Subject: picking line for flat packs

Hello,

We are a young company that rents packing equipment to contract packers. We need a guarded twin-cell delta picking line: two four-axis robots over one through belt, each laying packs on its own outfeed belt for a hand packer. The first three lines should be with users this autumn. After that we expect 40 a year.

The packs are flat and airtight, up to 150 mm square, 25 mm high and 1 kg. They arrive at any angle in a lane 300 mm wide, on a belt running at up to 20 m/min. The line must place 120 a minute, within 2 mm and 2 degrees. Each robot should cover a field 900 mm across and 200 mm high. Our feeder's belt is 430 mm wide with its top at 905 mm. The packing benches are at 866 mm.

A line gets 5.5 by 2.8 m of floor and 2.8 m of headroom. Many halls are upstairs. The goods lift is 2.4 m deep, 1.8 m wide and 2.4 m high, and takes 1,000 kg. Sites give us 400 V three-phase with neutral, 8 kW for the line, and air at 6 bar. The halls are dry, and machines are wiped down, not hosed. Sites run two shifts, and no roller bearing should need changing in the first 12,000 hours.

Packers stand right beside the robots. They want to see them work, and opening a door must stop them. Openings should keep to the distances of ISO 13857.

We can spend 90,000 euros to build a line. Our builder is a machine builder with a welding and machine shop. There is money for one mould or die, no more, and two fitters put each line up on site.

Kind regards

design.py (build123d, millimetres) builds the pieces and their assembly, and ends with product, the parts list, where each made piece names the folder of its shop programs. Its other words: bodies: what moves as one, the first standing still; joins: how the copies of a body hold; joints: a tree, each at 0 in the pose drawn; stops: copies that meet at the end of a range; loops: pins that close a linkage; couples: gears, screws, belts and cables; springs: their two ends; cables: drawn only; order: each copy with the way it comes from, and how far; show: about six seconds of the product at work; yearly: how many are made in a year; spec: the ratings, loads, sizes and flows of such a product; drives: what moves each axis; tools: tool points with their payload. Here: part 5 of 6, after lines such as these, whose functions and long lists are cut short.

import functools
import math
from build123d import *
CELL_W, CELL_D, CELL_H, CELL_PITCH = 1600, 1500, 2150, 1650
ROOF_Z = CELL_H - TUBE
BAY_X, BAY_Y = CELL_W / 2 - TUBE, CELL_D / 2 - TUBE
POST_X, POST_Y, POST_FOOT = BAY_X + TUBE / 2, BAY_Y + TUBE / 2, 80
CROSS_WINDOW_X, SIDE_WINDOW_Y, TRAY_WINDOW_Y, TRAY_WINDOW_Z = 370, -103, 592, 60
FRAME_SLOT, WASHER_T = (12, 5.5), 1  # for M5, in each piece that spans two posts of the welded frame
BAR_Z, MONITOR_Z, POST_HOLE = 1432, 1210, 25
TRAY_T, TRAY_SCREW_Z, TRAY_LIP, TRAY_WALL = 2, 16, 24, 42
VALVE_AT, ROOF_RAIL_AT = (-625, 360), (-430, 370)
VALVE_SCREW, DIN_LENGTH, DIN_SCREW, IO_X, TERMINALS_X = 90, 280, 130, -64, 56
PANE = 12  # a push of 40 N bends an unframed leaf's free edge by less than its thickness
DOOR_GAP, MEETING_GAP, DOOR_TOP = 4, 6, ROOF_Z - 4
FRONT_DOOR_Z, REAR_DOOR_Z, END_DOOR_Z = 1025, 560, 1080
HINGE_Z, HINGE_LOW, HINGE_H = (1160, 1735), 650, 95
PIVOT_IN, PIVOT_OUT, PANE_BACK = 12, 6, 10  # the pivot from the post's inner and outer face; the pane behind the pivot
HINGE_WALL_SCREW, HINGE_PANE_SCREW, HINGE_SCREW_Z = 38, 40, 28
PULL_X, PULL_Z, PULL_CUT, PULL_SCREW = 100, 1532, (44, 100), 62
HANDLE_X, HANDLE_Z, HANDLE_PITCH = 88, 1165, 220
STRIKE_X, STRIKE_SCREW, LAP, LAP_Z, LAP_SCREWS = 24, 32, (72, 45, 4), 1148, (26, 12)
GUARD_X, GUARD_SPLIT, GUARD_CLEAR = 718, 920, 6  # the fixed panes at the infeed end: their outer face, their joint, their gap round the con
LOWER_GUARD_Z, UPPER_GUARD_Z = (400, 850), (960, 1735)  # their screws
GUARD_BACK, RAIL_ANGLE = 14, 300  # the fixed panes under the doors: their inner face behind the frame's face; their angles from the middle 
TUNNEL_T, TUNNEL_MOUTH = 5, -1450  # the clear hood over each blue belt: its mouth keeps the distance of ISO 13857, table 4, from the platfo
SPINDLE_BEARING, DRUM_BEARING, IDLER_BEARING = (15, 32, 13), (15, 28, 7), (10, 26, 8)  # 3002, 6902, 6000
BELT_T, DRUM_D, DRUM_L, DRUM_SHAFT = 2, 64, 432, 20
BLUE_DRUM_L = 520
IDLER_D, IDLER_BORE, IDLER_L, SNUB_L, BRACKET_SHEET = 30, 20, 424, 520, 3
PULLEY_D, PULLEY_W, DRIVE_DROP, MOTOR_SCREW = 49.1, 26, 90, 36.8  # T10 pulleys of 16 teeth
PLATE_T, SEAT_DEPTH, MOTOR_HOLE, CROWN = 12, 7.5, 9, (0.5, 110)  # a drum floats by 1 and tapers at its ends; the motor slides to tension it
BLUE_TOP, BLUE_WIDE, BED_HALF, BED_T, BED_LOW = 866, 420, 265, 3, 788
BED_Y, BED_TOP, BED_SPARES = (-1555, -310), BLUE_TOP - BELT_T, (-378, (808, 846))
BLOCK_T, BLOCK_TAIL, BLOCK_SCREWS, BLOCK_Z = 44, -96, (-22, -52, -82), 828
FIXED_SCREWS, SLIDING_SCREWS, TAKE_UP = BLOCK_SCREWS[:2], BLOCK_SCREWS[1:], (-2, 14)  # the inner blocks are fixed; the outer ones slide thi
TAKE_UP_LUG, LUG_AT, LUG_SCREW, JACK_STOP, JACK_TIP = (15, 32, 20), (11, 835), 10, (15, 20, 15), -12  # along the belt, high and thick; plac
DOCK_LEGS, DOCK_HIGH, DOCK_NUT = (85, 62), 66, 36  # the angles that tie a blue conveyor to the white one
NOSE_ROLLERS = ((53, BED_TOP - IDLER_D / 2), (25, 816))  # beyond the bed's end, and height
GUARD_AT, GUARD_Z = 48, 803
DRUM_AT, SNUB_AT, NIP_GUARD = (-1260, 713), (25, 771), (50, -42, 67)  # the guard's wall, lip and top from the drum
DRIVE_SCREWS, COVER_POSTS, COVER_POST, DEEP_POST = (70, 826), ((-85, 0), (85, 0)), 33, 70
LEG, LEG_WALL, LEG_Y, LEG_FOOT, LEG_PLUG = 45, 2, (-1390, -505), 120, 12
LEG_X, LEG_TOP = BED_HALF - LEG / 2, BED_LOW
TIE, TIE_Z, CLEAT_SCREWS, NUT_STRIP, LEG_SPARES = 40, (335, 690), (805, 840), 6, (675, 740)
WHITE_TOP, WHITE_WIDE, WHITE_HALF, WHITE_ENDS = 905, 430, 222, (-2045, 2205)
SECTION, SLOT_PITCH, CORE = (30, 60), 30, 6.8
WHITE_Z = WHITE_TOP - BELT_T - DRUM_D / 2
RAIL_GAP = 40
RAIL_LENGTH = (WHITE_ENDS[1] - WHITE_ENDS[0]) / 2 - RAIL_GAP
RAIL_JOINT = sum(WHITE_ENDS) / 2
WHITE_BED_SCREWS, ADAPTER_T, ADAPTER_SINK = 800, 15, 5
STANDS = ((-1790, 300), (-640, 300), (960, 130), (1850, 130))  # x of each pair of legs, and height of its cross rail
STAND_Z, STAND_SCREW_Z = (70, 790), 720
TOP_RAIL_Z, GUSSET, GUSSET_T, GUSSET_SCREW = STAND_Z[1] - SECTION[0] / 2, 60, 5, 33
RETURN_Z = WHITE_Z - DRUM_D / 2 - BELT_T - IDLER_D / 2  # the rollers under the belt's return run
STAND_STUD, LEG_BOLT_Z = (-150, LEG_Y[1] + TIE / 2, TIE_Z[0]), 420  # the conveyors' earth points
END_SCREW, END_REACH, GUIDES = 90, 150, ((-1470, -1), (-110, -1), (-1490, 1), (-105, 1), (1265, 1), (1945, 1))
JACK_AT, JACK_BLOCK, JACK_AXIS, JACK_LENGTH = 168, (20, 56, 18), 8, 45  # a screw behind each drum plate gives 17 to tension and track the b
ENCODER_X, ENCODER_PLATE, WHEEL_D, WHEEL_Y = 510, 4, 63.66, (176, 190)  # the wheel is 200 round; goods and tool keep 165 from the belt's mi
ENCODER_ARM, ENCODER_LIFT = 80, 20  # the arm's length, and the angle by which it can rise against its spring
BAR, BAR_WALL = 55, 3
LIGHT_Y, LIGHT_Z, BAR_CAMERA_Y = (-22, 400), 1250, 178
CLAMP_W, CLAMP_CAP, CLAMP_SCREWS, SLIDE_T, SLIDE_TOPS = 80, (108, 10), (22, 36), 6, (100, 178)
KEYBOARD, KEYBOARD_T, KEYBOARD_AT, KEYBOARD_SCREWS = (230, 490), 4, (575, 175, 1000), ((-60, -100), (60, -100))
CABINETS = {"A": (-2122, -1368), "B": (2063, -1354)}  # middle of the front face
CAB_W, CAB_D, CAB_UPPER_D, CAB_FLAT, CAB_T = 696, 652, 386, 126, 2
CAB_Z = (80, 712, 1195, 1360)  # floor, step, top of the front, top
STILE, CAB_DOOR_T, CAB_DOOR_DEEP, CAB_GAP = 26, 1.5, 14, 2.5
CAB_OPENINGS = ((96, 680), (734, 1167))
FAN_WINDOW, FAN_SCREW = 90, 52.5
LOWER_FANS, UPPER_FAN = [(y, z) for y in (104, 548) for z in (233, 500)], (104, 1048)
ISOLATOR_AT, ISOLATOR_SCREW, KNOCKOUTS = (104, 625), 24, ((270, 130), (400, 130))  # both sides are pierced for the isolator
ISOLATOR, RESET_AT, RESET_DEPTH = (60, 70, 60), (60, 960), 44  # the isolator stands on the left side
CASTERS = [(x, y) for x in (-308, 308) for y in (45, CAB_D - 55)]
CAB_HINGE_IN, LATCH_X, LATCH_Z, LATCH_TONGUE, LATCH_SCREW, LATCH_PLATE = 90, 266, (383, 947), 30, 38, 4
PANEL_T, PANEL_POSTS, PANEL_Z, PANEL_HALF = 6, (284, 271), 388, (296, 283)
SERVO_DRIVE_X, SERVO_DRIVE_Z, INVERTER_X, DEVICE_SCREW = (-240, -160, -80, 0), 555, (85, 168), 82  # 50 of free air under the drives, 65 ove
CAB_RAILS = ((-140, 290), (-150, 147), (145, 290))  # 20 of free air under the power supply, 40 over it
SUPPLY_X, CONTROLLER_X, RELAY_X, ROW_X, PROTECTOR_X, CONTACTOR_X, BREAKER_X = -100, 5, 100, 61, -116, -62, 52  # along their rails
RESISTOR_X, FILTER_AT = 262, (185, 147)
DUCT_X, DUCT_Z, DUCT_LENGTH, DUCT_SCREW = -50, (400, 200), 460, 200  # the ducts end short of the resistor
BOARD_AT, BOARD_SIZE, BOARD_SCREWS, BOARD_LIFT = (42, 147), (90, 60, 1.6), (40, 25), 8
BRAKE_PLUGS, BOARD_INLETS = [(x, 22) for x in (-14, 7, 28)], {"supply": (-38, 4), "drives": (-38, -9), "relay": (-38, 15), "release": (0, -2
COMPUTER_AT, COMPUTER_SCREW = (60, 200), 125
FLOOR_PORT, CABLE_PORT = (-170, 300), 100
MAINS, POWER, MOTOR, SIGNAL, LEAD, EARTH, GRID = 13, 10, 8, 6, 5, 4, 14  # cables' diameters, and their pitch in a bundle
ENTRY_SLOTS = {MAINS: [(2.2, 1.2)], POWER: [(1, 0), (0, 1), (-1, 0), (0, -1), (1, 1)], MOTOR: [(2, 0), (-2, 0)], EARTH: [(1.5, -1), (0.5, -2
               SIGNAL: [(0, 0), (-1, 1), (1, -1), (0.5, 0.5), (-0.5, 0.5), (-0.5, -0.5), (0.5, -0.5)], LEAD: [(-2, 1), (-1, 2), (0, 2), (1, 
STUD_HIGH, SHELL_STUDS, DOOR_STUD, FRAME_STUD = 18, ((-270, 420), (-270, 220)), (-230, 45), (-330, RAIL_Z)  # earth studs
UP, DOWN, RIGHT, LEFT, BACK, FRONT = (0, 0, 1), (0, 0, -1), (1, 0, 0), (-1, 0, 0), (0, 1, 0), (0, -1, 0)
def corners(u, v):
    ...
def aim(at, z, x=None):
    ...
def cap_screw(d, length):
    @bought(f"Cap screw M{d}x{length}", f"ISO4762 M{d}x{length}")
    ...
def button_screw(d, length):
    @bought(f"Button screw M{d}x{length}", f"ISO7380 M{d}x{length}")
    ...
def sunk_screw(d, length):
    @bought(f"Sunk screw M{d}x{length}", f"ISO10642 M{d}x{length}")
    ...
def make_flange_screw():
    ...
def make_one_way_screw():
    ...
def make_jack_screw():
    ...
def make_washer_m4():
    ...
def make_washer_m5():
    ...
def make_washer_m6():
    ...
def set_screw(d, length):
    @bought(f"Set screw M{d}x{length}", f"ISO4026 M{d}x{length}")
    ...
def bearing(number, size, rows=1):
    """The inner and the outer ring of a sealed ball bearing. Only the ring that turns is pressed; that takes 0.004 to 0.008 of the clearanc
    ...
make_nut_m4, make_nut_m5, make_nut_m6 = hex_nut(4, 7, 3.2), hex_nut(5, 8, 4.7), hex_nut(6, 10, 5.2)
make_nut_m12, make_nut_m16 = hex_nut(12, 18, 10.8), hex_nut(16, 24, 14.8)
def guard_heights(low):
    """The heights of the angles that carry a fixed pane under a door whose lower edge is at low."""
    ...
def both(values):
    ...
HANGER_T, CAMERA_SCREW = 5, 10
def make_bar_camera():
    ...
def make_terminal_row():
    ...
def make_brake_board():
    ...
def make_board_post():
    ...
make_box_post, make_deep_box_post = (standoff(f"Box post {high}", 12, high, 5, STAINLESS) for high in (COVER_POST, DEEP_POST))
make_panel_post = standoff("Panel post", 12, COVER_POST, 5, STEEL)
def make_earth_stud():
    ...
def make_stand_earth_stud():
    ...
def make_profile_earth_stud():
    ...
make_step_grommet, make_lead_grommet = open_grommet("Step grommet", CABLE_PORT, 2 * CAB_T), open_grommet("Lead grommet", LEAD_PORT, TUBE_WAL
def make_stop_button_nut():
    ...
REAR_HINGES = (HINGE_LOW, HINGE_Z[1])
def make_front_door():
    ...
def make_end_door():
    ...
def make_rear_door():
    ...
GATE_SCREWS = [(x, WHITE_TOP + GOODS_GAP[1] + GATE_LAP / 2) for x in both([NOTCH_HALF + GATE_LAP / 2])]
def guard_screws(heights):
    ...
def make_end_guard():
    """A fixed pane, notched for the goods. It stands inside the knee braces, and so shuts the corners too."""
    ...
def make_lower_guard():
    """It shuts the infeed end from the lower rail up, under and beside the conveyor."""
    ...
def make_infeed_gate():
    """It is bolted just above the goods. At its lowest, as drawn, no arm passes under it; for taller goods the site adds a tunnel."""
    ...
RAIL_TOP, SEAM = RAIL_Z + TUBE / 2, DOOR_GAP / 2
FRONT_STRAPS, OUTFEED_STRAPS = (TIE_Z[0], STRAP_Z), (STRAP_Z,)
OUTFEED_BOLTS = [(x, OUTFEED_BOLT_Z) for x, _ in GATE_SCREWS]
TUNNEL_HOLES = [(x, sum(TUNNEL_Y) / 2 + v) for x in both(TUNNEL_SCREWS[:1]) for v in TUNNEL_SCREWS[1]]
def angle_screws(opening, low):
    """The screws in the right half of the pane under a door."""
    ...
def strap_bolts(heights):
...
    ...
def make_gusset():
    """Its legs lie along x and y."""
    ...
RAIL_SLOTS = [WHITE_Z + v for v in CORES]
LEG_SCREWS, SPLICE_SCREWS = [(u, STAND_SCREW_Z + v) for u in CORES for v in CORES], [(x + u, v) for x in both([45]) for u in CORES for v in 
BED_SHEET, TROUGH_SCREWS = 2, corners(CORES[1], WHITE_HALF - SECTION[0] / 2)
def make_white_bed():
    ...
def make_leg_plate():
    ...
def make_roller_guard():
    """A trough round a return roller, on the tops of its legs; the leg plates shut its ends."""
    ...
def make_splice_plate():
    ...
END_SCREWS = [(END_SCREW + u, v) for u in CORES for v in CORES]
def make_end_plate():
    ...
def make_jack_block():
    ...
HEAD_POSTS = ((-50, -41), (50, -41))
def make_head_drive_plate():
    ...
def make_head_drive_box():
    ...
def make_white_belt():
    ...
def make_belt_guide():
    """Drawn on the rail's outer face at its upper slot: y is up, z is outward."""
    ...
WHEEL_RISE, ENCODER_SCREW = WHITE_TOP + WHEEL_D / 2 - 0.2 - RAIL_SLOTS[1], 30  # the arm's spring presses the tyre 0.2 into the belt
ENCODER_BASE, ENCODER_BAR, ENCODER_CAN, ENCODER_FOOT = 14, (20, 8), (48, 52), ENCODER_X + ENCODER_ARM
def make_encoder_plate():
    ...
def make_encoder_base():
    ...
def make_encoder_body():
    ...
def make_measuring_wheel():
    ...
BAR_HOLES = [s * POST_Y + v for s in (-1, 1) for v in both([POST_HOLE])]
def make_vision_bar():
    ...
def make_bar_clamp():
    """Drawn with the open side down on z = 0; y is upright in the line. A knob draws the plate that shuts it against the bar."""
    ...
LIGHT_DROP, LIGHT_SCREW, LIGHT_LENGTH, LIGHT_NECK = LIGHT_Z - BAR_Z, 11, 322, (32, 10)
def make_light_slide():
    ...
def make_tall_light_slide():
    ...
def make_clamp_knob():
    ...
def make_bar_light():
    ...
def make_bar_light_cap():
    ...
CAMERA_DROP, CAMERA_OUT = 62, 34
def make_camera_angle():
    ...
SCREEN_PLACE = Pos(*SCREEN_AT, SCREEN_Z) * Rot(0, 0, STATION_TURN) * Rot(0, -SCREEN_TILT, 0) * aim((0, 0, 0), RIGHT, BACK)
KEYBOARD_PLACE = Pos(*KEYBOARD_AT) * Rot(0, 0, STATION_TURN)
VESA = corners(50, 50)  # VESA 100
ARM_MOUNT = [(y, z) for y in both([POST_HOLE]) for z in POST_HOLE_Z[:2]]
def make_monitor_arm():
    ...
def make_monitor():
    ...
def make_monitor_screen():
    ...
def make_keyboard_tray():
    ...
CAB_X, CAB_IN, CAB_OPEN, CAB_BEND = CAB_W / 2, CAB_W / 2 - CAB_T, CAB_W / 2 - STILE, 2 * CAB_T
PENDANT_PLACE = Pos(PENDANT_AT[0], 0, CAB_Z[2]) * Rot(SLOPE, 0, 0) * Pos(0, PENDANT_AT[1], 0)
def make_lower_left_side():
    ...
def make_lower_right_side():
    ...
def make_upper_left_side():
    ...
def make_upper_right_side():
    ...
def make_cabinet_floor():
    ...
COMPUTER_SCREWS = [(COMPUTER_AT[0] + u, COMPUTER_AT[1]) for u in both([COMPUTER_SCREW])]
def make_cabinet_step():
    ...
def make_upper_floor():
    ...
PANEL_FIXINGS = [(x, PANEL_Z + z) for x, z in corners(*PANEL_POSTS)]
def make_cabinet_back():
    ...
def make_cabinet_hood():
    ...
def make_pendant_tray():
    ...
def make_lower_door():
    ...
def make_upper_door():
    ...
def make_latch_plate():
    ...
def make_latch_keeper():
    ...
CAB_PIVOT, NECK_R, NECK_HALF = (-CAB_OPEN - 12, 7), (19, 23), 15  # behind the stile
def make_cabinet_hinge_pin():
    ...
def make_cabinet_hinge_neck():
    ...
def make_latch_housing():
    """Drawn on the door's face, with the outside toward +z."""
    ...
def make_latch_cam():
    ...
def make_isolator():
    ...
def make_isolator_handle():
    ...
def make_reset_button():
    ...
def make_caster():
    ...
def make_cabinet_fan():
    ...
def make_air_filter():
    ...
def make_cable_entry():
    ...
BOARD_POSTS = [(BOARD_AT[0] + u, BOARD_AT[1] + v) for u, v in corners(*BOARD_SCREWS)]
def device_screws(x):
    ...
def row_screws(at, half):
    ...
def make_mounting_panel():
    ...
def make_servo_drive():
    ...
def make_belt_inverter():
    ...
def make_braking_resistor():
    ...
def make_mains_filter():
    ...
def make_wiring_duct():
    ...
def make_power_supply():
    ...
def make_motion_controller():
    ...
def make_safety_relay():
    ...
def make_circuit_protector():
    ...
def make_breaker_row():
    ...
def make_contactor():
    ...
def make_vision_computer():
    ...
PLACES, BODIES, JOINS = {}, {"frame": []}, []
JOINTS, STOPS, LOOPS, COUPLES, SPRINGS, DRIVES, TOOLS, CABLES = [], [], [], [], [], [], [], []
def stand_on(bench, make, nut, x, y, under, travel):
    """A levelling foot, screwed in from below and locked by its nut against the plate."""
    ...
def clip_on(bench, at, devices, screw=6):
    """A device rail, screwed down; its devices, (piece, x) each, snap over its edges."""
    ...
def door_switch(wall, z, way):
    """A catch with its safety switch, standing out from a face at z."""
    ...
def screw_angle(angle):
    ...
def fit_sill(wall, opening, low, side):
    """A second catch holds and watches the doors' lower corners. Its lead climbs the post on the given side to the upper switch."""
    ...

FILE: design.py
def hang_doors(wall, tag, make, opening, hinges, low, opens=True):
    """A pair of doors in a wall whose outside is toward -y, with its face at y = 0."""
    switch = door_switch(wall, ROOF_Z, DOWN)
    fit_sill(wall, opening, low, 1 if make is make_end_door else -1)
    face, pivot = PANE_BACK - PIVOT_OUT, opening - PIVOT_IN
    for s, side in ((-1, "left"), (1, "right")):
        name = f"{tag} {side} door"
        body = name if opens else "frame"
        door = wall.aside(name, body=body)
        lying = aim((0, face + PANE * (s > 0), 0), (0, -s, 0), (s, 0, 0))
        door.put(make, lying)
        pins = [door.moved(Pos(s * pivot, -PIVOT_OUT, z) * Rot(0, 90 + 90 * s, 0)) for z in hinges]
        for pin in pins:
            leaves = pin.unit([(make_hinge_wall_leaf, "frame"), (make_hinge_door_leaf, None)], (0, 0, 0), FRONT, 80)
            pin.screws(button_screw(6, 20), [(HINGE_PANE_SCREW, PANE_BACK + PANE, z) for z in both([HINGE_SCREW_Z])], BACK)
        if make is make_rear_door:
            door.put(make_bar_handle, aim((s * HANDLE_X, face, HANDLE_Z), FRONT, RIGHT), FRONT)
            door.screws(button_screw(6, 20), [(s * HANDLE_X, face + PANE, HANDLE_Z + v) for v in both([HANDLE_PITCH / 2])], BACK)
        else:
            door.put(make_flush_pull, aim((s * PULL_X, face, PULL_Z), FRONT, RIGHT), FRONT)
            door.screws(button_screw(4, 16), [(s * PULL_X, face + PANE, PULL_Z + v) for v in both([PULL_SCREW])], BACK)
        top = door.put(make_door_strike, aim((s * STRIKE_X, face, DOOR_TOP), DOWN, LEFT), UP)
        door.put(make_door_strike, aim((s * STRIKE_X, face, low), UP, RIGHT), DOWN)
        door.screws(make_one_way_screw, [(s * STRIKE_X, face - CLIP_T, z) for z in (low + STRIKE_SCREW, DOOR_TOP - STRIKE_SCREW)], FRONT)
        lapped = make is make_rear_door and s < 0
        if lapped:
            door.put(make_lap_plate, aim((0, face + PANE, LAP_Z), BACK, RIGHT), BACK)
            door.screws(button_screw(5, 16), [(-LAP_SCREWS[0], face, LAP_Z + v) for v in both(LAP_SCREWS[1:])], FRONT)
        wall.fit(door, FRONT, 100)
        for pin in pins:
            pin.steps = wall.steps
            pin.screws(button_screw(5, 8), [(3 - PIVOT_IN, HINGE_WALL_SCREW, z) for z in both([HINGE_SCREW_Z])], RIGHT, body="frame", then=(0, 150, 0))
        if opens:  # the magnets in the two switches hold the door shut against them
            wall.joint(name, "hinge", "frame", name, (s * pivot, -PIVOT_OUT, hinges[0]), (0, 0, s), range=[0, 90], **({"after": {f"{tag} right door": 90}} if lapped else {}))
            STOPS.extend([{"joint": name, "at": 0, "between": [top, switch]}, {"joint": name, "at": 90, "between": leaves}])


END_WALL = Rot(0, 0, -90) * Pos(0, -CELL_W / 2, 0)


def guard_end(cell, tag, opens):
    # Where a cell adjoins another, its end doors are hinged too, but the neighbour's knee braces keep them shut: they have no joint
    hang_doors(cell.moved(END_WALL), f"{tag} end", make_end_door, BAY_Y, HINGE_Z, END_DOOR_Z, opens)


def guard_infeed(cell):
    """The last cell's open end is shut round the white conveyor by two panes and a gate, which only a tool takes off."""
    lying = aim((GUARD_X - PANE, 0, 0), RIGHT, BACK)
    for make, heights, way in ((make_lower_guard, LOWER_GUARD_Z, [(100, 0, 0), (0, 0, -90), (0, 1400, 0)]), (make_end_guard, UPPER_GUARD_Z, [(-320, 0, 0), (0, 1500, 0)])):
        guard = cell.aside(make.title.lower(), lying)
        guard.put(make)
        if make is make_end_guard:
            guard.put(make_infeed_gate, (0, 0, PANE), UP)
            guard.washed(button_screw(5, 35), [(x, z, 2 * PANE) for x, z in GATE_SCREWS], UP)
            for under, depth in ((make_washer_m5, 0), (make_nut_m5, WASHER_T)):
                guard.screws(under, [(x, z, -depth) for x, z in GATE_SCREWS], DOWN)
        seats = [aim((s * BAY_Y, z, PANE), (0, -s, 0), UP) for s in (-1, 1) for z in heights]
        for seat in seats:
            guard.put(make_guard_angle, seat, UP)
        guard.washed(button_screw(5, 20), [(x, z, 0) for x, z in guard_screws(heights)], DOWN)
        cell.fit(guard, way)
        for seat in seats:
            screw_angle(cell.moved(lying * seat))


def guard_below(wall, make, opening, low, straps=()):
    """Shuts a wall from its lower rail to its sill: with one pane, or with two halves and their straps. Only a tool takes them off."""
    face = GUARD_BACK - PANE
    for s in (-1, 1):
        for seat in (aim((s * RAIL_ANGLE, GUARD_BACK, RAIL_TOP), RIGHT, BACK), *[aim((s * opening, GUARD_BACK, z), (0, 0, s), BACK) for z in guard_heights(low)]):
            wall.moved(seat).put(make_guard_angle, way=BACK)
            screw_angle(wall.moved(seat))
    for s in (-1, 1) if straps else (1,):
        wall.put(make, aim((0, face + PANE * (s > 0), 0), (0, -s, 0), (s, 0, 0)), [(0, -40, 0), (400 * s, 0, 0), (0, -1000, 0)] if straps else FRONT)
        wall.washed(button_screw(5, 20), [(k * x, face, z) for k in ((s,) if straps else (-1, 1)) for x, z in angle_screws(opening, low)], FRONT)
    for z in straps:
        bolt_on(wall, make_guard_strap, z, strap_bolts([z]), [(0, -30, 0), (0, 0, math.copysign(140, sum(FRONT_STRAPS) / 2 - z)), (600, 0, 0), (0, -1000, 0)])


def bolt_on(wall, make, z, bolts, way):
    """A strap or a gate, bolted to the outside of two half panes."""
    face = GUARD_BACK - PANE
    wall.put(make, aim((0, face, z), FRONT, RIGHT), way)
    wall.washed(button_screw(5, 35), [(x, face - PANE, v) for x, v in bolts], FRONT)
    for under, depth in ((make_washer_m5, 0), (make_nut_m5, WASHER_T)):
        wall.screws(under, [(x, GUARD_BACK + depth, v) for x, v in bolts], BACK, 150, then=(500, 0, 0))


def guard_outfeed(cell):
    wall = cell.moved(END_WALL)
    guard_below(wall, make_outfeed_guard, BAY_Y, END_DOOR_Z, OUTFEED_STRAPS)
    bolt_on(wall, make_outfeed_gate, 0, OUTFEED_BOLTS, FRONT)


def guard_sides(cell, tag):
    front, rear = (cell.moved(Rot(0, 0, turn) * Pos(0, -CELL_D / 2, 0)) for turn in (0, 180))
    guard_below(front, make_front_guard, BAY_X, FRONT_DOOR_Z, FRONT_STRAPS)
    hang_doors(front, f"{tag} front", make_front_door, BAY_X, HINGE_Z, FRONT_DOOR_Z)
    hang_doors(rear, f"{tag} rear", make_rear_door, BAY_X, REAR_HINGES, REAR_DOOR_Z)
    guard_below(rear, make_rear_guard, BAY_X, REAR_DOOR_Z)


def build_drum(bench, name, at, make_shaft, plate, driven=1):
    """Shell, discs and shaft are welded; a bearing is pressed on each journal, and its outer ring slides into the plate. Gives the group and its shell."""
    drum = bench.aside(name, at, name)
    make_shell, length = (make_blue_drum_shell, BLUE_DRUM_L) if make_shaft is make_blue_drum_shaft else (make_drum_shell, DRUM_L)
    shell = drum.put(make_shell)
    discs = [drum.put(make_drum_disc, aim((0, 0, s * (length / 2 - DISC_T)), (0, 0, s)), (0, 0, s), weld=shell) for s in (-1, 1)]
    shaft = drum.put(make_shaft, Rot(0, 90 - 90 * driven, 0), way=UP, travel=600, weld=discs)
    for s in (-1, 1):
        inner, _ = drum.unit(zip(bearing(6902, DRUM_BEARING), (None, "frame")), aim((0, 0, s * plate), (0, 0, s)), (0, 0, s))
        JOINS.append([inner, shaft, "press"])
    drum.joint(name, "hinge", "frame", name, (0, 0, 0), UP)
    return drum, shell


def build_idler(bench, name, y, z, make_axle, way):
    idler = bench.aside(name, aim((0, y, z), RIGHT, BACK))
    make_tube, shoulder = (make_snub_tube, SNUB_SEAT) if make_axle is make_snub_axle else (make_idler_tube, IDLER_SEAT)
    shell = idler.put(make_tube, body=name)
    idler.put(make_axle, way=UP, travel=560)
    for s in (-1, 1):
        _, outer = idler.unit(zip(bearing(6000, IDLER_BEARING), (None, name)), aim((0, 0, s * shoulder), (0, 0, s)), (0, 0, s), 70)
        JOINS.append([outer, shell, "press"])
    idler.joint(name, "hinge", "frame", name, (0, 0, 0), UP)
    bench.fit(idler, way, 200)
    return shell


def belt_drive(plate, drum, motor):
    """Gearmotor, pulleys and toothed belt on a drive plate."""
    below = plate.moved(Pos(0, -DRIVE_DROP, 0), motor)
    case, shaft = below.unit([(make_gearmotor_case, "frame"), (make_gearmotor_shaft, None)], (0, 0, 0), [(0, 0, -45), (0, -150, 0)])
    below.screws(make_flange_screw, [(x, y, PLATE_T) for x, y in corners(MOTOR_SCREW, MOTOR_SCREW)], UP, body="frame")
    pulleys = []
    for hub in (plate.moved(body=drum), below):
        pulleys.append(hub.put(make_toothed_pulley, (0, 0, PLATE_T + 2), UP))
        hub.screws(set_screw(5, 10), [(16, 0, PLATE_T + PULLEY_W - 1.5)], RIGHT, 15)
    belt = plate.copy(make_toothed_belt, (0, 0, PLATE_T + 3.5))
    plate.step([belt], in_place="wound")  # it is slid on together with its two pulleys
    below.joint(motor, "hinge", "frame", motor, (0, 0, 0), UP)
    COUPLES.append({"follows": motor, "drive": drum, "between": pulleys[::-1], "belt": belt})
    DRIVES.append({"joint": drum, "by": [case, shaft], "rated": 5, "peak": 9, "speed": 780, "brake": False})


def cover_drive(plate, make, make_post, high, posts, under=0, then=None):
    """The box's posts are welded inside it, and screwed from behind the plate."""
    box = plate.aside(f"{make.title} {len(PLACES.get(make.title, [])) + 1}".lower())
    lid = box.put(make, aim((0, 0, PLATE_T + high + GUARD_T), DOWN, LEFT))
    for x, y in posts:
        box.put(make_post, (x, y, PLATE_T), DOWN, weld=lid)
    plate.fit(box, UP, 100)
    plate.screws(button_screw(5, 20), [(x, y, -under) for x, y in posts], DOWN, 50, then=then)


def build_blue_conveyor(cell, tag):
    bench, name = cell.aside(f"blue conveyor {tag}"), f"blue drum {tag}"
    bed = bench.put(make_slider_bed)
    for s in (-1, 1):
        bench.put(make_jack_stop, aim((s * (BED_HALF + JACK_STOP[2] / 2), BED_Y[0] - JACK_TIP + JACK_STOP[0] / 2, LUG_AT[1]), RIGHT, BACK), (s, 0, 0), weld=bed)
    rollers = []
    for end, out, seats, screws in ((BED_Y[0], -1, NOSE_ROLLERS, SLIDING_SCREWS), (BED_Y[1], 1, NOSE_ROLLERS[:1], FIXED_SCREWS)):
        for s in (-1, 1):
            bench.put(make_roller_block, aim((s * (NOSE_HALF + BLOCK_T / 2), end, 0), (out, 0, 0), (0, out, 0)), (0, out, 0), 120)
            bench.screws(button_screw(8, 20), [(s * BED_HALF, end + out * u, BLOCK_Z) for u in screws], (s, 0, 0))
        for u, z in seats:
            roller = f"idler {tag}{len(rollers) + 1}"
            rollers.append((roller, build_idler(bench, roller, end + out * u, z, make_nose_axle, (0, out, 0) if z > 830 else DOWN), False))
            for s in (-1, 1):
                bench.screws(cap_screw(6, 55), [(s * BLOCK_FACE, end + out * u, z)], (s, 0, 0), 70)
    guard = bench.moved(aim((0, BED_Y[0] - GUARD_AT, GUARD_Z), FRONT, RIGHT))
    guard.put(make_nose_guard, way=UP)
    guard.screws(button_screw(5, 10), [(x, 0, 2) for x in both([NOSE_HALF + BLOCK_T / 2])], UP)

    plates = {s: bench.moved(aim((s * BED_HALF, *DRUM_AT), (s, 0, 0), (0, s, 0))) for s in (1, -1)}
    drum, shell = build_drum(bench, name, aim((0, *DRUM_AT), RIGHT, BACK), make_blue_drum_shaft, BLUE_PLATE, -1)
    for s, plate in plates.items():
        plate.put(make_centre_drive_plate if s < 0 else make_centre_bearing_plate, way=UP)
        plate.screws(button_screw(6, 12), [(x, y, -BED_T) for x, y in PLATE_SCREWS], DOWN)
        if s > 0:
            bench.fit(drum, [(-20, 0, 0), (0, 0, -250)])
            for u in both(SNUB_AT[:1]):
                roller = f"idler {tag}{len(rollers) + 1}"
                rollers.append((roller, build_idler(bench, roller, DRUM_AT[0] + u, SNUB_AT[1], make_snub_axle, [(-20, 0, 0), (0, 6 * u, 0), (0, 0, -250)]), True))
    for plate in plates.values():
        plate.screws(button_screw(6, 20), [(x, y, PLATE_T) for x, y in SNUBS], UP)
    belt = bench.copy(make_blue_belt, (0, 0, 0))
    bench.step([belt], in_place="wound")
    COUPLES.extend({"follows": roller, "drive": name, "between": [tube_, shell], "belt": belt, **({"crossed": True} if crossed else {})} for roller, tube_, crossed in rollers)
    for s in (-1, 1):
        seat, thick = bench.moved(aim((s * BLOCK_FACE, BED_Y[0], LUG_AT[1]), (s, 0, 0), FRONT)), TAKE_UP_LUG[2]
        jack = seat.aside(f"take-up {tag}, side {s}")
        jack.put(make_take_up_lug, (LUG_AT[0], 0, thick / 2))
        jack.screws(make_jack_screw, [(JACK_TIP + JACK_LENGTH, 0, thick / 2)], RIGHT)
        jack.screws(make_nut_m6, [(LUG_AT[0] - TAKE_UP_LUG[0] / 2, 0, thick / 2)], LEFT)
        seat.fit(jack, UP)
        seat.screws(button_screw(5, 30), [(LUG_AT[0], v, thick) for v in both([LUG_SCREW])], UP)
    for turn in (0, 180):
        bench.moved(Location((0, *DRUM_AT), turn)).put(make_nip_guard, way=[(0, 20, 0), (0, 0, -250)])
    belt_drive(plates[-1], name, f"blue motor {tag}")

    stand = bench.aside(f"stand {tag}")  # TIG welded
    legs = {}
    for y in LEG_Y:
        trestle = stand.aside(f"trestle {tag} {len(legs) // 2 + 1}")
        legs[-1, y] = trestle.put(make_stand_leg, (-LEG_X, y, LEG_FOOT))
        ties = [trestle.put(make_stand_cross_tie, aim((LEG / 2 - LEG_X, y, z), RIGHT, BACK), RIGHT, weld=legs[-1, y]) for z in TIE_Z]
        legs[1, y] = trestle.put(make_stand_leg, (LEG_X, y, LEG_FOOT), RIGHT, weld=ties)
        for s in (-1, 1):
            trestle.put(make_leg_plug, (s * LEG_X, y, LEG_FOOT - LEG_PLUG), DOWN, weld=legs[s, y])
            trestle.put(make_leg_cleat, aim((s * BED_HALF, y, 0), (s, 0, 0), (0, s, 0)), (s, 0, 0), weld=legs[s, y])
        stand.fit(trestle, BACK if y == LEG_Y[1] else None)
        if y == LEG_Y[0]:
            sides = {s: stand.put(make_stand_side_tie, aim((s * LEG_X, y + LEG / 2, TIE_Z[0]), BACK, RIGHT), BACK, weld=legs[s, y]) for s in (-1, 1)}
    JOINS.extend([sides[s], legs[s, LEG_Y[1]], "weld"] for s in (-1, 1))
    stand.put(make_stand_earth_stud, aim(STAND_STUD, BACK, RIGHT), BACK, weld=ties[0])
    for s, y in legs:
        stand_on(stand, make_stand_foot, make_nut_m12, s * LEG_X, y, LEG_FOOT - LEG_PLUG, 80)
    bench.fit(stand, DOWN, 150)
    for s in (-1, 1):
        for y in LEG_Y:
            bench.put(make_nut_strip, aim((s * (BED_HALF - BED_T - NUT_STRIP), y, 0), (s, 0, 0), (0, s, 0)), [(-24 * s, 0, 0), (0, math.copysign(50, y - sum(LEG_Y) / 2), 0), (0, 0, -300)])
            bench.screws(button_screw(6, 12), [(s * (BED_HALF + 3), y, z) for z in CLEAT_SCREWS], (s, 0, 0))
    for s, box in ((1, (make_bearing_box, make_box_post, COVER_POST)), (-1, (make_drive_box, make_deep_box_post, DEEP_POST))):
        cover_drive(plates[s], *box, COVER_POSTS, GUARD_T, (0, -260, 0))
    cell.fit(bench, [(0, -60, 0), (0, 0, 300), (0, -700, 0)])
    for s in (-1, 1):
        dock = cell.moved(aim((s * BLOCK_FACE, -WHITE_HALF, LUG_AT[1]), (0, 0, s), FRONT))
        dock.put(make_docking_angle, way=BACK)
        dock.screws(button_screw(5, 12), [(DOCK_GAP - LUG_AT[0], BRACKET_SHEET, z) for z in both([LUG_SCREW])], BACK)
        dock.screws(button_screw(6, 10), [(BRACKET_SHEET, DOCK_NUT + u, s * (RAIL_SLOTS[0] - LUG_AT[1])) for u in CORES], RIGHT)
    cell.put(make_belt_tunnel, way=UP, travel=150)
    for make, rise in ((make_washer_m4, 0), (button_screw(4, 10), 0.8)):
        cell.screws(make, [(x, y, BED_TOP + TUNNEL_T + rise) for x, y in TUNNEL_HOLES], UP)


def build_white_conveyor(line):
    """Two lengths of rail on four pairs of legs. Every plate is held by slot nuts that slide in from an end of the profile."""
    def nut(bench, at, face, along, end):
        bench.put(make_slot_nut, aim(at, face, along), tuple(Vector(along) * math.copysign(1, end)), abs(end) + 40)

    def cross_rail(bench, level, braced):
        """braced: 1 with the nuts for gussets on top of it, -1 under it."""
        bench.put(make_cross_rail, aim((0, -CROSS_LENGTH / 2, level), BACK, UP))
        for s in (-1, 1) * abs(braced):
            nut(bench, (CORES[1], s * (CROSS_LENGTH / 2 - GUSSET_SCREW), level + braced * SECTION[0] / 2), (0, 0, braced), BACK, s * GUSSET_SCREW)

    def gussets(bench, level, braced):
        z = level + braced * SECTION[0] / 2
        for s in (-1, 1):
            nut(bench, (CORES[1], s * CROSS_LENGTH / 2, z + braced * GUSSET_SCREW), (0, -s, 0), UP, STAND_Z[1] - z + GUSSET_SCREW)
            corner = bench.moved(aim((CORES[1], s * CROSS_LENGTH / 2, z), (-s * braced, 0, 0), (0, -s, 0)))
            corner.put(make_gusset, way=BACK)
            corner.screws(button_screw(6, 12), [(GUSSET_SCREW + u, GUSSET_T, 0) for u in CORES], BACK, 70, then=(0, 0, 120))
            corner.screws(button_screw(6, 12), [(GUSSET_T, GUSSET_SCREW + u, 0) for u in CORES], RIGHT, 70, then=(0, 0, 120))

    rollers = {}
    for k, (x, level) in enumerate(STANDS):
        stand, last = line.aside(f"legs {k + 1}", Pos(x, 0, 0)), k == len(STANDS) - 1
        cross_rail(stand, level, int(last))
        if k < 2:
            nut(stand, (CORES[k], 0, level + SECTION[0] / 2), UP, BACK, CROSS_LENGTH / 2)
        for s in (-1, 1):
            y, out = s * (WHITE_HALF - SECTION[0] / 2), (0, s, 0)
            stand.put(make_profile_leg, aim((0, y, STAND_Z[0]), UP, out), out)
            stand.screws(button_screw(8, 45), [(u, s * WHITE_HALF, level) for u in CORES], out, 60)
            stand.put(make_foot_adapter, aim((0, y, STAND_Z[0] - ADAPTER_T), UP, out), DOWN)
            stand.screws(button_screw(8, 25), [(u, y, STAND_Z[0] - ADAPTER_T + ADAPTER_SINK) for u in CORES], DOWN)
            stand_on(stand, make_conveyor_foot, make_nut_m12, 0, y, STAND_Z[0] - ADAPTER_T, 60)
            if k == 0 and s > 0:  # legs, plates, rails and beds are bare metal, and are screwed face to face
                nut(stand, (CORES[0], WHITE_HALF, LEG_BOLT_Z + CORES[1]), out, UP, STAND_Z[1] - LEG_BOLT_Z)
                stand.put(make_profile_earth_stud, aim((CORES[0], WHITE_HALF, LEG_BOLT_Z), out, RIGHT), out)
            for u in CORES:
                nut(stand, (u, s * WHITE_HALF, STAND_SCREW_Z), out, UP, STAND_Z[1] - STAND_SCREW_Z)
            plate = stand.moved(aim((0, s * WHITE_HALF, 0), out, (-s, 0, 0)))
            plate.put(make_leg_plate, way=UP)
            plate.screws(button_screw(6, 12), [(u, z, 5) for u, z in LEG_SCREWS], UP)
        if k == 0:
            tie = stand.aside("top cross rail")
            cross_rail(tie, TOP_RAIL_Z, -1)
            stand.fit(tie, UP, 150)
            gussets(stand, TOP_RAIL_Z, -1)
        if last:
            gussets(stand, level, 1)
        stand.put(make_roller_guard, (0, 0, STAND_Z[1]), UP, 150)
        stand.screws(button_screw(8, 20), [(u, v, STAND_Z[1] + GUARD_T) for u, v in TROUGH_SCREWS], UP, 150)
        roller = f"return roller {k + 1}"
        rollers[roller] = build_idler(stand.moved(Rot(0, 0, 90)), roller, 0, RETURN_Z, make_return_axle, UP)
        for s in (-1, 1):
            stand.screws(button_screw(6, 16), [(0, s * (WHITE_HALF + 5), RETURN_Z)], (0, s, 0))
        line.fit(stand, [(0, 0, 300), (0, 1100, 0)])
    start, level = STANDS[0][0] - SECTION[1] / 2, STANDS[0][1] + SECTION[0]
    line.put(make_stretcher, aim((start, 0, level), RIGHT, UP), UP, 100)
    for make, rise in ((make_washer_m6, 0), (button_screw(6, 40), 1.6)):
        line.screws(make, [(start + u, y, level + SECTION[0] / 2 + rise) for u in (SLOT_PITCH / 2, STRETCHER - SLOT_PITCH / 2) for y in CORES], UP)

    top, starts = line.aside("white conveyor"), (WHITE_ENDS[0] + RAIL_GAP, RAIL_JOINT)
    for start, end in zip(starts, WHITE_ENDS):
        length, middle, inward = top.aside(f"rails from {start:g}"), start + RAIL_LENGTH / 2, math.copysign(1, RAIL_JOINT - end)
        length.put(make_white_bed, (middle, 0, 0))
        for s in (-1, 1):
            rail, out, y = length.aside(f"rail from {start:g}, side {s}"), (0, s, 0), s * WHITE_HALF
            rail.put(make_side_rail, aim((start, s * (WHITE_HALF - SECTION[0] / 2), WHITE_Z), RIGHT, BACK))
            plates = [end + inward * END_SCREW, end + inward * (JACK_AT + CORES[1]), RAIL_JOINT - inward * 45] + [x for x, _ in STANDS]
            ends = [(x, z) for x in plates for z in RAIL_SLOTS] + [(x, RAIL_SLOTS[1]) for x, side in (*GUIDES, (ENCODER_FOOT, 1)) if side == s]
            ends += [(x + u, RAIL_SLOTS[0]) for x in both([CELL_PITCH / 2]) for u in both([BLOCK_FACE + DOCK_NUT]) if s < 0]
            for x, z in sorted(p for p in ends if start < p[0] < start + RAIL_LENGTH):
                nut(rail, (x, y, z), out, RIGHT, start + RAIL_LENGTH - x)
            for x in both([WHITE_BED_SCREWS]):
                nut(rail, (middle + x, s * CROSS_LENGTH / 2, RAIL_SLOTS[1]), (0, -s, 0), RIGHT, math.copysign(RAIL_LENGTH / 2, x) - x)
            length.fit(rail, out)
            length.screws(button_screw(6, 10), [(middle + x + u, s * (CROSS_LENGTH / 2 - BED_SHEET), RAIL_SLOTS[1]) for x in both([WHITE_BED_SCREWS]) for u in CORES], (0, -s, 0))
        top.fit(length, RIGHT)
    sides = {s: (lambda x, z, s=s: top.moved(aim((x, s * WHITE_HALF, z), (0, s, 0), (-s, 0, 0)))) for s in (-1, 1)}
    for side in sides.values():
        splice = side(RAIL_JOINT, WHITE_Z)
        splice.put(make_splice_plate, way=UP)
        splice.screws(button_screw(6, 12), [(x, y, 5) for x, y in SPLICE_SCREWS], UP)
    shells = []
    for end, name, make_shaft, inward in ((WHITE_ENDS[0], "white drum", make_head_drum_shaft, 1), (WHITE_ENDS[1], "white tail drum", make_tail_drum_shaft, -1)):
        drum, shell = build_drum(top, name, aim((end, 0, WHITE_Z), BACK, LEFT), make_shaft, WHITE_PLATE)
        shells.append(shell)
        for s in (-1, 1):
            if s > 0:
                top.fit(drum, [(0, 12, 0), (-150 * inward, 0, 0)])
            head = inward > 0 and s > 0
            seat = top.moved(aim((end, s * WHITE_HALF, WHITE_Z), (0, s, 0), (inward, 0, 0)))
            (sides[s](end, WHITE_Z) if head else seat).put(make_head_drive_plate if head else make_end_plate, way=UP)
            seat.screws(button_screw(6, 20), [(x, y, PLATE_T) for x, y in END_SCREWS], UP)
            jack = seat.aside(f"jack of {name}, side {s}")
            jack.put(make_jack_block, (JACK_AT, 0, 0))
            jack.screws(make_jack_screw, [(END_REACH + JACK_LENGTH, 0, JACK_AXIS)], RIGHT)
            jack.screws(make_nut_m6, [(JACK_AT - JACK_BLOCK[0] / 2, 0, JACK_AXIS)], LEFT)
            seat.fit(jack, UP)
            seat.screws(button_screw(6, 25), [(JACK_AT, y, JACK_BLOCK[2]) for y in CORES], UP)
    belt = top.copy(make_white_belt, (0, 0, 0))
    top.step([belt], in_place="wound")
    COUPLES.append({"follows": "white tail drum", "drive": "white drum", "between": shells[::-1], "belt": belt})
    COUPLES.extend({"follows": roller, "drive": "white drum", "between": [tube_, shells[0]], "belt": belt, "crossed": True} for roller, tube_ in rollers.items())
    line.fit(top, [(0, 0, 60), (-4500, 0, 0)])
    top.steps = line.steps
    for s, side in sides.items():
        for x, _ in STANDS:
            side(x, WHITE_Z).screws(button_screw(6, 12), [(u, v, 5) for u in CORES for v in CORES], UP)
    belt_drive(sides[1](WHITE_ENDS[0], WHITE_Z), "white drum", "white motor")
    cover_drive(sides[1](WHITE_ENDS[0], WHITE_Z), make_head_drive_box, make_box_post, COVER_POST, HEAD_POSTS)
    for x, s in GUIDES:
        guide = sides[s](x, RAIL_SLOTS[1])
        guide.put(make_belt_guide, way=UP)
        guide.screws(button_screw(6, 10), [(u, 0, 3) for u in CORES], UP)
    mount = sides[1](ENCODER_FOOT, RAIL_SLOTS[1])
    encoder = mount.aside("belt encoder")
    encoder.put(make_encoder_plate)
    base, arm, wheel = encoder.unit([(make_encoder_base, None), (make_encoder_body, "encoder arm"), (make_measuring_wheel, "measuring wheel")], (0, WHEEL_RISE, 0), BACK, 100)
    encoder.screws(button_screw(4, 12), [(x, WHEEL_RISE, ENCODER_PLATE) for x in both([ENCODER_SCREW])], UP, 70)
    mount.fit(encoder, BACK, 100)
    mount.screws(button_screw(6, 12), [(u, 0, ENCODER_PLATE) for u in CORES], UP)
    mount.joint("encoder arm", "hinge", "frame", "encoder arm", (0, WHEEL_RISE, -ENCODER_BASE), UP, range=[0, ENCODER_LIFT])
    STOPS.extend([{"joint": "encoder arm", "at": 0, "between": [wheel, belt]}, {"joint": "encoder arm", "at": ENCODER_LIFT, "between": [arm, base]}])
    mount.joint("measuring wheel", "hinge", "encoder arm", "measuring wheel", (ENCODER_ARM, WHEEL_RISE, 0), UP)
    COUPLES.append({"follows": "measuring wheel", "drive": "white drum", "between": [wheel, shells[0]], "belt": belt, "crossed": True})

def fit_vision(cell):
    end = cell.moved(Pos(CELL_W / 2, 0, 0))
    rig = end.aside("vision bar")
    rig.put(make_vision_bar, (BAR / 2, 0, BAR_Z))
    for y in (*LIGHT_Y, BAR_CAMERA_Y):
        seat = rig.moved(aim((0, y, BAR_Z), RIGHT, BACK))
        seat.put(make_bar_clamp, way=UP, travel=80)
        hung = seat.aside(f"on the bar at {y}")
        if y == BAR_CAMERA_Y:
            hung.put(make_camera_angle)
            hung.put(make_bar_camera, aim((0, -CAMERA_DROP, CAMERA_OUT), BACK, UP), FRONT)
            hung.screws(button_screw(3, 8), [(x, 3 - CAMERA_DROP, CAMERA_OUT) for x in both([CAMERA_SCREW])], BACK)
        else:
            hung.put(make_light_slide if y == LIGHT_Y[0] else make_tall_light_slide, (0, 0, -SLIDE_T))
            JOINS.append([*hung.unit([(make_bar_light, None), (make_bar_light_cap, None)], (0, LIGHT_DROP, 0), UP), "press"])  # the cap comes plugged in
            hung.screws(button_screw(5, 16), [(x, LIGHT_DROP, -SLIDE_T) for x in both([LIGHT_SCREW])], DOWN)
        seat.fit(hung, [(0, 0, -5), (0, -240, 0), (0, 0, 200)])
        seat.screws(button_screw(6, 16), [(x, v, -3 if y == BAR_CAMERA_Y else -SLIDE_T) for x, v in corners(*CLAMP_SCREWS)], DOWN)
        seat.put(make_clamp_knob, (0, 0, BAR), UP, 30)
    end.fit(rig, RIGHT, 100)
    end.washed(cap_screw(5, 10), [(BAR_WALL, y, BAR_Z) for y in BAR_HOLES], RIGHT, 70)
    station = end.moved(Pos(0, -POST_Y, 0))
    station.put(make_monitor_arm, way=RIGHT)
    station.screws(cap_screw(5, 16), [(10, y, z) for y, z in ARM_MOUNT], RIGHT, 55)
    screen, tray = station.moved(SCREEN_PLACE), station.moved(KEYBOARD_PLACE)
    screen.unit([(make_monitor, None), (make_monitor_screen, None)], (0, 0, 0), UP)
    screen.screws(button_screw(4, 10), [(x, y, -4) for x, y in VESA], DOWN, 14)
    tray.put(make_keyboard_tray, way=UP)
    tray.screws(sunk_screw(4, 12), [(x, y, KEYBOARD_T) for x, y in KEYBOARD_SCREWS], UP)


def build_cabinet(line, tag):
    bench = line.aside(f"cabinet {tag}", Pos(*CABINETS[tag], 0))
    floor = bench.put(make_cabinet_floor, (0, 0, CAB_Z[0]))
    back = bench.put(make_cabinet_back, aim((0, CAB_D, 0), FRONT, RIGHT), BACK, weld=floor)
    for x, z in PANEL_FIXINGS:
        bench.put(make_panel_post, aim((x, CAB_D - CAB_T - COVER_POST, z), BACK), FRONT, weld=back)
    step = bench.put(make_cabinet_step, aim((0, 0, CAB_Z[1]), DOWN, LEFT), UP, weld=back)
    lower = [bench.put(make, way=way, weld=[floor, back, step]) for make, way in ((make_lower_left_side, LEFT), (make_lower_right_side, RIGHT))]
    top = bench.aside(f"upper box {tag}")
    shelf = top.put(make_upper_floor, (0, 0, CAB_Z[1]))
    hood = top.put(make_cabinet_hood, way=UP, weld=shelf)
    upper = [top.put(make, way=way, weld=[shelf, hood]) for make, way in ((make_upper_left_side, LEFT), (make_upper_right_side, RIGHT))]
    top.moved(PENDANT_PLACE).put(make_pendant_tray, way=UP, weld=hood)
    top.put(make_earth_stud, (*SHELL_STUDS[1], CAB_Z[1] + CAB_T), UP, weld=shelf)
    bench.put(make_earth_stud, (*SHELL_STUDS[0], CAB_Z[0] + CAB_T), UP, weld=floor)
    keepers = [where.put(make_latch_keeper, (0, 0, z), [(0, 10, 0), (-80, 0, 0), (0, -100, 0)], weld=box[1]) for where, z, box in zip((bench, top), LATCH_Z, (lower, upper))]
    bench.fit(top, UP)
    JOINS.extend([*pair, "weld"] for pair in ((hood, step), *zip(upper, lower)))
    for x, y in CASTERS:
        bench.put(make_caster, (x, y, 0), DOWN)
        bench.put(make_nut_m12, (x, y, CAB_Z[0] + CAB_T), UP, 30)
    bench.put(make_cable_entry, (*FLOOR_PORT, CAB_Z[0]), UP, snap=floor)
    bench.put(make_step_grommet, (*FLOOR_PORT, CAB_Z[1] - CAB_T), UP, snap=step)
    front = aim((0, CAB_D - CAB_T - COVER_POST, 0), FRONT, RIGHT)
    panel = bench.aside(f"panel {tag}", front * Pos(0, 0, PANEL_T))
    panel.put(make_mounting_panel, (0, 0, -PANEL_T))
    clip_on(panel, (*CAB_RAILS[0], 0), [(make_power_supply, SUPPLY_X), (make_motion_controller, CONTROLLER_X), (make_safety_relay, RELAY_X)])
    clip_on(panel, (*CAB_RAILS[1], 0), [(make_terminal_row, x) for x in both([ROW_X])])
    clip_on(panel, (*CAB_RAILS[2], 0), [(make_circuit_protector, PROTECTOR_X), (make_contactor, CONTACTOR_X), (make_breaker_row, BREAKER_X)])
    panel.screws(make_board_post, [(x, y, 0) for x, y in BOARD_POSTS], UP)
    panel.put(make_brake_board, (*BOARD_AT, BOARD_LIFT), UP, 150)
    panel.screws(button_screw(3, 6), [(x, y, BOARD_LIFT + BOARD_SIZE[2]) for x, y in BOARD_POSTS], UP)
    inverters = [make_belt_inverter] * (2 if tag == "A" else 1)
    for x, make in [*zip(SERVO_DRIVE_X, [make_servo_drive] * 4), *zip(INVERTER_X, inverters), (RESISTOR_X, make_braking_resistor)]:
        panel.put(make, (x, SERVO_DRIVE_Z, 0), UP, 200)
        panel.screws(button_screw(4, 8), [(u, v, 3) for u, v in device_screws(x)], UP)
    panel.put(make_mains_filter, Location((*FILTER_AT, 0), 90), UP, 150)
    panel.screws(button_screw(4, 8), [(u, v, 3) for u, v in row_screws(FILTER_AT, DEVICE_SCREW)], UP)
    for z in DUCT_Z:
        panel.put(make_wiring_duct, (DUCT_X, z, 0), UP, 200)
        panel.screws(button_screw(4, 8), [(u, v, 2) for u, v in row_screws((DUCT_X, z), DUCT_SCREW)], UP, 80)
    bench.fit(panel, [(-18, 0, 0), (0, -700, 0)])
    bench.moved(front).screws(button_screw(5, 12), [(x, z, PANEL_T) for x, z in PANEL_FIXINGS], UP)
    for y, z in (*LOWER_FANS, UPPER_FAN):
        wall = bench.moved(aim((CAB_IN, y, z), LEFT, FRONT))
        wall.put(make_air_filter if (y, z) in LOWER_FANS[2:] else make_cabinet_fan, way=[(0, 0, 40), (y + 100, 0, 0)])
        wall.screws(button_screw(4, 10), [(u, v, -CAB_T) for u, v in corners(FAN_SCREW, FAN_SCREW)], DOWN)
    wall = bench.moved(aim((-CAB_X, *ISOLATOR_AT), LEFT, FRONT))
    wall.put(make_isolator, way=[(0, 0, -80), (ISOLATOR_AT[0] + 100, 0, 0)])
    wall.put(make_isolator_handle, way=UP)
    wall.screws(button_screw(4, 12), [(x, y, 4) for x, y in corners(ISOLATOR_SCREW, ISOLATOR_SCREW)], UP)
    wall = bench.moved(aim((-CAB_X, *RESET_AT), LEFT, FRONT))
    wall.put(make_reset_button, way=UP)
    wall.put(make_stop_button_nut, (0, 0, -CAB_T - 7), [(0, 0, -80), (RESET_AT[0] + 100, 0, 0)])
    if tag == "B":
        bench.put(make_vision_computer, (*COMPUTER_AT, CAB_Z[1] + CAB_T), [(0, 0, 40), (0, -320, 0)])
        bench.screws(button_screw(4, 12), [(x, y, CAB_Z[1] + CAB_T + 3) for x, y in COMPUTER_SCREWS], UP)
        bench.screws(make_nut_m4, [(x, y, CAB_Z[1] - CAB_T) for x, y in COMPUTER_SCREWS], DOWN, then=(0, -400, 0))
    for k, (make, box) in enumerate(((make_lower_door, lower), (make_upper_door, upper))):
        name, (low, high) = f"cabinet {tag} door {k + 1}", CAB_OPENINGS[k]
        door, latch = bench.aside(name, body=name), f"cabinet {tag} latch {k + 1}"
        pan = door.put(make, aim((0, 0, 0), BACK, LEFT))
        door.put(make_latch_plate, aim((LATCH_X, CAB_DOOR_T, LATCH_Z[k]), BACK, LEFT), BACK, weld=pan)
        door.put(make_earth_stud, aim((DOOR_STUD[0], CAB_DOOR_T, low + DOOR_STUD[1]), BACK), BACK, weld=pan)
        for z in (low + CAB_HINGE_IN, high - CAB_HINGE_IN):  # each leaf is welded on before the powder coat, and the pin goes in afterwards
            pin, neck = bench.unit([(make_cabinet_hinge_pin, "frame"), (make_cabinet_hinge_neck, name)], (*CAB_PIVOT, z), [(0, 15, 0), (60, 0, 0), (0, -100, 0)])
            JOINS.extend([[neck, pan, "weld"], [pin, box[0], "weld"]])
        bench.fit(door, FRONT)
        lock = bench.moved(aim((LATCH_X, 0, LATCH_Z[k]), FRONT, RIGHT), name)
        housing, cam = lock.copy(make_latch_housing, (0, 0, 0)), lock.copy(make_latch_cam, (0, 0, 0), latch)
        lock.step([housing, cam], UP, turn={"at": lock.point((0, 0, 0)), "axis": lock.way(UP), "angle": -90})
        lock.screws(button_screw(3, 10), [(0, y, 4.5) for y in both([LATCH_SCREW])], UP)
        lock.joint(latch, "hinge", name, latch, (0, 0, 0), UP, holds_by=[housing, cam])  # it stops after a quarter turn, inside its housing
        bench.joint(name, "hinge", "frame", name, (*CAB_PIVOT, low + CAB_HINGE_IN), DOWN, range=[0, 90], after={latch: 90})
        STOPS.extend([{"joint": name, "at": 0, "between": [pan, keepers[k]]}, {"joint": name, "at": 90, "between": [pin, neck]}])
    line.fit(bench, FRONT, 800)


# ------------------------------------------------------------------ Cables and hoses
SHEATH, HOSE, GREEN, YELLOW = "#b4b6ba rubber", "#2b2b2d plastic", "#9db53c plastic", "#d8c25a rubber"
PANEL_FACE, FLOOR_LANE, BUNDLE_Z = CAB_D - CAB_T - COVER_POST - PANEL_T, -595, ROOF_Z + TRAY_WINDOW_Z
DRIVE_FRONT, INVERTER_FRONT, PLUG_HIGH, TRAY_TOP = 174, 132, 7, ROOF_Z + TRAY_T
IO_AT, TERMINALS_AT = ROOF_RAIL_AT[0] + IO_X, ROOF_RAIL_AT[0] + TERMINALS_X
LANES = {60: [(-130, 185), (200, 185)], 180: [], 300: [(-165, 330), (-165, -150)]}  # under the roof, clear of the arms


def lay(d, spots, finish=SHEATH):
    """A cable in straight runs from corner to corner, with bends of 3.1 diameters."""
    spots = [Vector(*p) for p in spots]
    ways = [(b - a).normalized() for a, b in zip(spots, spots[1:])]
    through = [(spots[0], ways[0])]
    for p, a, b in zip(spots[1:], ways, ways[1:]):
        back = 3.1 * d * math.tan(math.radians(a.get_angle(b)) / 2)
        through += [(p - a * back, a), (p + b * back, b)] * (back > 0.01)
    through.append((spots[-1], ways[-1]))
    CABLES.append({"d": d, "finish": finish, "through": [["frame", [round(v, 2) for v in p], [round(v, 4) for v in way]] for p, way in through]})


def beside(spots, offset):
    """The corners of a cable that keeps its place in a bundle along the given corners."""
    spots, offset = [Vector(*p) for p in spots], Vector(*offset)
    ways = [(b - a).normalized() for a, b in zip(spots, spots[1:])]
    found = [spots[0] + offset]
    for p, a, b in zip(spots[1:], ways, ways[1:]):
        offset -= a * (offset.dot(a + b) / a.dot(a + b))
        found.append(p + offset)
        offset -= b * offset.dot(b)
    return found + [spots[-1] + offset]


# Terminals on the mounting panel are (x, height, distance from the panel).
def on_rail(k, x, up, out):
    return CAB_RAILS[k][0] + x, CAB_RAILS[k][1] + up, out


def plug(x, k, out=DRIVE_FRONT):
    return x, SERVO_DRIVE_Z + 36 * k - 52, out


def control(x, k):
    """A drive's small plugs: 0 brake output, 1 safe torque off, 2 control supply, 3 quick stop."""
    return x + 23, SERVO_DRIVE_Z + 30 * k - 48, DRIVE_FRONT if x in SERVO_DRIVE_X else INVERTER_FRONT


def relay(what):
    k = ("controller", "brakes", "supply", "thermal switch", "contactor", "quick stop", "torque off", "stop circuit", "link", "reset").index(what)
    return on_rail(0, RELAY_X + 14 * (k % 5 - 2), 42 if k >= 5 else -42, 80)


CHANNELS = {"controller": 2, "relay": 2, "drives": 4, "computer": 6, "roof": 2, "ring light": 1, "fans": 1, "brakes": 2}  # the circuit protector's settings, in A


def channel(what):
    k = list(CHANNELS).index(what)
    return on_rail(2, PROTECTOR_X + 10.5 * (k % 4 - 1.5), 37 if k < 4 else -37, 77)


def on_board(at, up=0):
    return BOARD_AT[0] + at[0], BOARD_AT[1] + at[1] + up, BOARD_LIFT + BOARD_SIZE[2] + PLUG_HIGH


def roof_terminal(k, side, z):
    """The roof's terminals: 0 stop button, 1 to 3 doors, 4 safety cable, 5 control cable, 6 ring light, camera and release station, 7 brakes."""
    return TERMINALS_AT + 15 * k - 52.5, ROOF_RAIL_AT[1] + 31 * side, z


def terminal(k):
    """The cabinet's terminals: 0 to 4 earth, 5 release station, 6 to 8 brakes, 9 control cable, 10 roof, 11 ring light, 12 to 15 fans."""
    return on_rail(1, 15 * k - 112.5 + math.copysign(1, k - 7.5), 23, 39)


def on_panel(box, x, z, out):
    return box.point((x, PANEL_FACE - out, z))


def in_port(box, slot, z):
    return box.point((FLOOR_PORT[0] + slot[0] * GRID, FLOOR_PORT[1] + slot[1] * GRID, z))


def to_port(box, source, slot):
    return [on_panel(box, *source), on_panel(box, *source[:2], 235), in_port(box, slot, 135)]


def wire_cabinet(box, tag):
    def jumper(d, a, b, out=0, finish=SHEATH):
        out = max(a[2], b[2], out) + 3.3 * d
        lay(d, [on_panel(box, *p) for p in (a, (*a[:2], out), (*b[:2], out), b)], finish)

    def daisy(d, stops, finish=SHEATH):
        for a, b in zip(stops, stops[1:]):
            side = math.copysign(d / 2 + 2, b[0] - a[0])
            jumper(d, (a[0] + side, *a[1:]), (b[0] - side, *b[1:]), finish=finish)

    inverters, (mains,) = INVERTER_X[:2 if tag == "A" else 1], ENTRY_SLOTS[MAINS]
    (y, z), x, feed = ISOLATOR_AT, ISOLATOR[2] - CAB_IN, on_rail(2, BREAKER_X + 62, -35, 52)
    supply = box.points((x - 25, y, z - ISOLATOR[1] / 2), (x - 25, y, 440))
    lay(MAINS, [*supply, in_port(box, mains, 240), in_port(box, mains, MAINS / 2), in_port(box, (mains[0], 22), MAINS / 2)], "black rubber")
    lay(MAINS, [*box.points((x, y, z), (x + 80, y, z)), on_panel(box, *feed[:2], 280), on_panel(box, *feed)], "black rubber")
    jumper(POWER, on_rail(2, BREAKER_X + 27, -35, 52), (FILTER_AT[0] + 55, FILTER_AT[1], 70))
    jumper(POWER, (FILTER_AT[0] - 55, FILTER_AT[1], 70), on_rail(2, CONTACTOR_X, -32, 64))
    daisy(MOTOR, [on_rail(2, CONTACTOR_X, 32, 64), *[plug(x, 3) for x in SERVO_DRIVE_X[::-1]]])
    for k, x in enumerate(inverters):
        jumper(SIGNAL, on_rail(2, CONTACTOR_X + 8 + 8 * k, 32, 64), plug(x, 1, INVERTER_FRONT))
    jumper(SIGNAL, on_rail(2, BREAKER_X - 62, 35, 52), on_rail(0, SUPPLY_X, 47, 84), 130)
    jumper(SIGNAL, (SERVO_DRIVE_X[-1] + 22, SERVO_DRIVE_Z + 64, 160), (RESISTOR_X, SERVO_DRIVE_Z + 64, 30))
    jumper(4, (RESISTOR_X, SERVO_DRIVE_Z - 64, 30), relay("thermal switch"), 145, YELLOW)
    daisy(LEAD, [on_rail(0, CONTROLLER_X - 20, 42, 70), *[plug(x, 2) for x in SERVO_DRIVE_X], *[plug(x, 2, INVERTER_FRONT) for x in inverters]])
    drives = (*SERVO_DRIVE_X, *inverters)
    jumper(POWER, on_rail(0, SUPPLY_X, -47, 84), on_rail(2, PROTECTOR_X + 5, 0, 110), 125)
    for k, (what, load) in enumerate((("controller", on_rail(0, CONTROLLER_X + 8, 42, 70)), ("relay", relay("supply")), ("roof", terminal(10)), ("ring light", terminal(11)),
                                      ("fans", terminal(12)), ("brakes", on_board(BOARD_INLETS["supply"])))):
        jumper(LEAD, channel(what), load, 104 + 6 * (k % 2))
    daisy(4, [channel("drives"), *[control(x, 2) for x in drives[::-1]]])  # their logic and the bus stay alive in a stop
    jumper(4, relay("controller"), on_rail(0, CONTROLLER_X - 20, -42, 70), finish=YELLOW)
    daisy(4, [relay("quick stop"), *[control(x, 3) for x in drives]], YELLOW)
    daisy(4, [relay("torque off"), *[control(x, 1) for x in drives]], YELLOW)
    jumper(LEAD, relay("contactor"), on_rail(2, CONTACTOR_X - 14, -32, 64), 118, YELLOW)
    jumper(LEAD, relay("brakes"), on_board(BOARD_INLETS["relay"]), finish=YELLOW)
    jumper(LEAD, on_board(BOARD_INLETS["release"]), terminal(5), 75)
    for k, (x, outlet) in enumerate(zip(SERVO_DRIVE_X, BRAKE_PLUGS)):
        jumper(3, control(x, 0), on_board(BOARD_INLETS["drives"], 3.5 * (k - 1)), DRIVE_FRONT + 30 + 4 * k)
        jumper(4, on_board(outlet), terminal(6 + k), 56 + 5 * k)
    (y, z), reset = RESET_AT, relay("reset")
    lay(4, [on_panel(box, *reset), on_panel(box, *reset[:2], 250), in_port(box, (-2, 0), CAB_Z[1] - 90), in_port(box, (-2, 0), z),
            *box.points((RESET_DEPTH + 50 - CAB_X, y, z), (RESET_DEPTH - CAB_X, y, z))], YELLOW)
    for k, (y, z) in enumerate((*LOWER_FANS[:2], UPPER_FAN)):
        start = terminal(13 + k)
        via = [in_port(box, (2, -1), CAB_Z[1] - 90), in_port(box, (2, -1), z)] if z > CAB_Z[1] else [box.point((start[0], y + 56, z))]
        lay(4, [on_panel(box, *start), on_panel(box, *start[:2], 260), *via, *box.points((CAB_IN - 85, y + 56, z), (CAB_IN - 25, y + 56, z))])
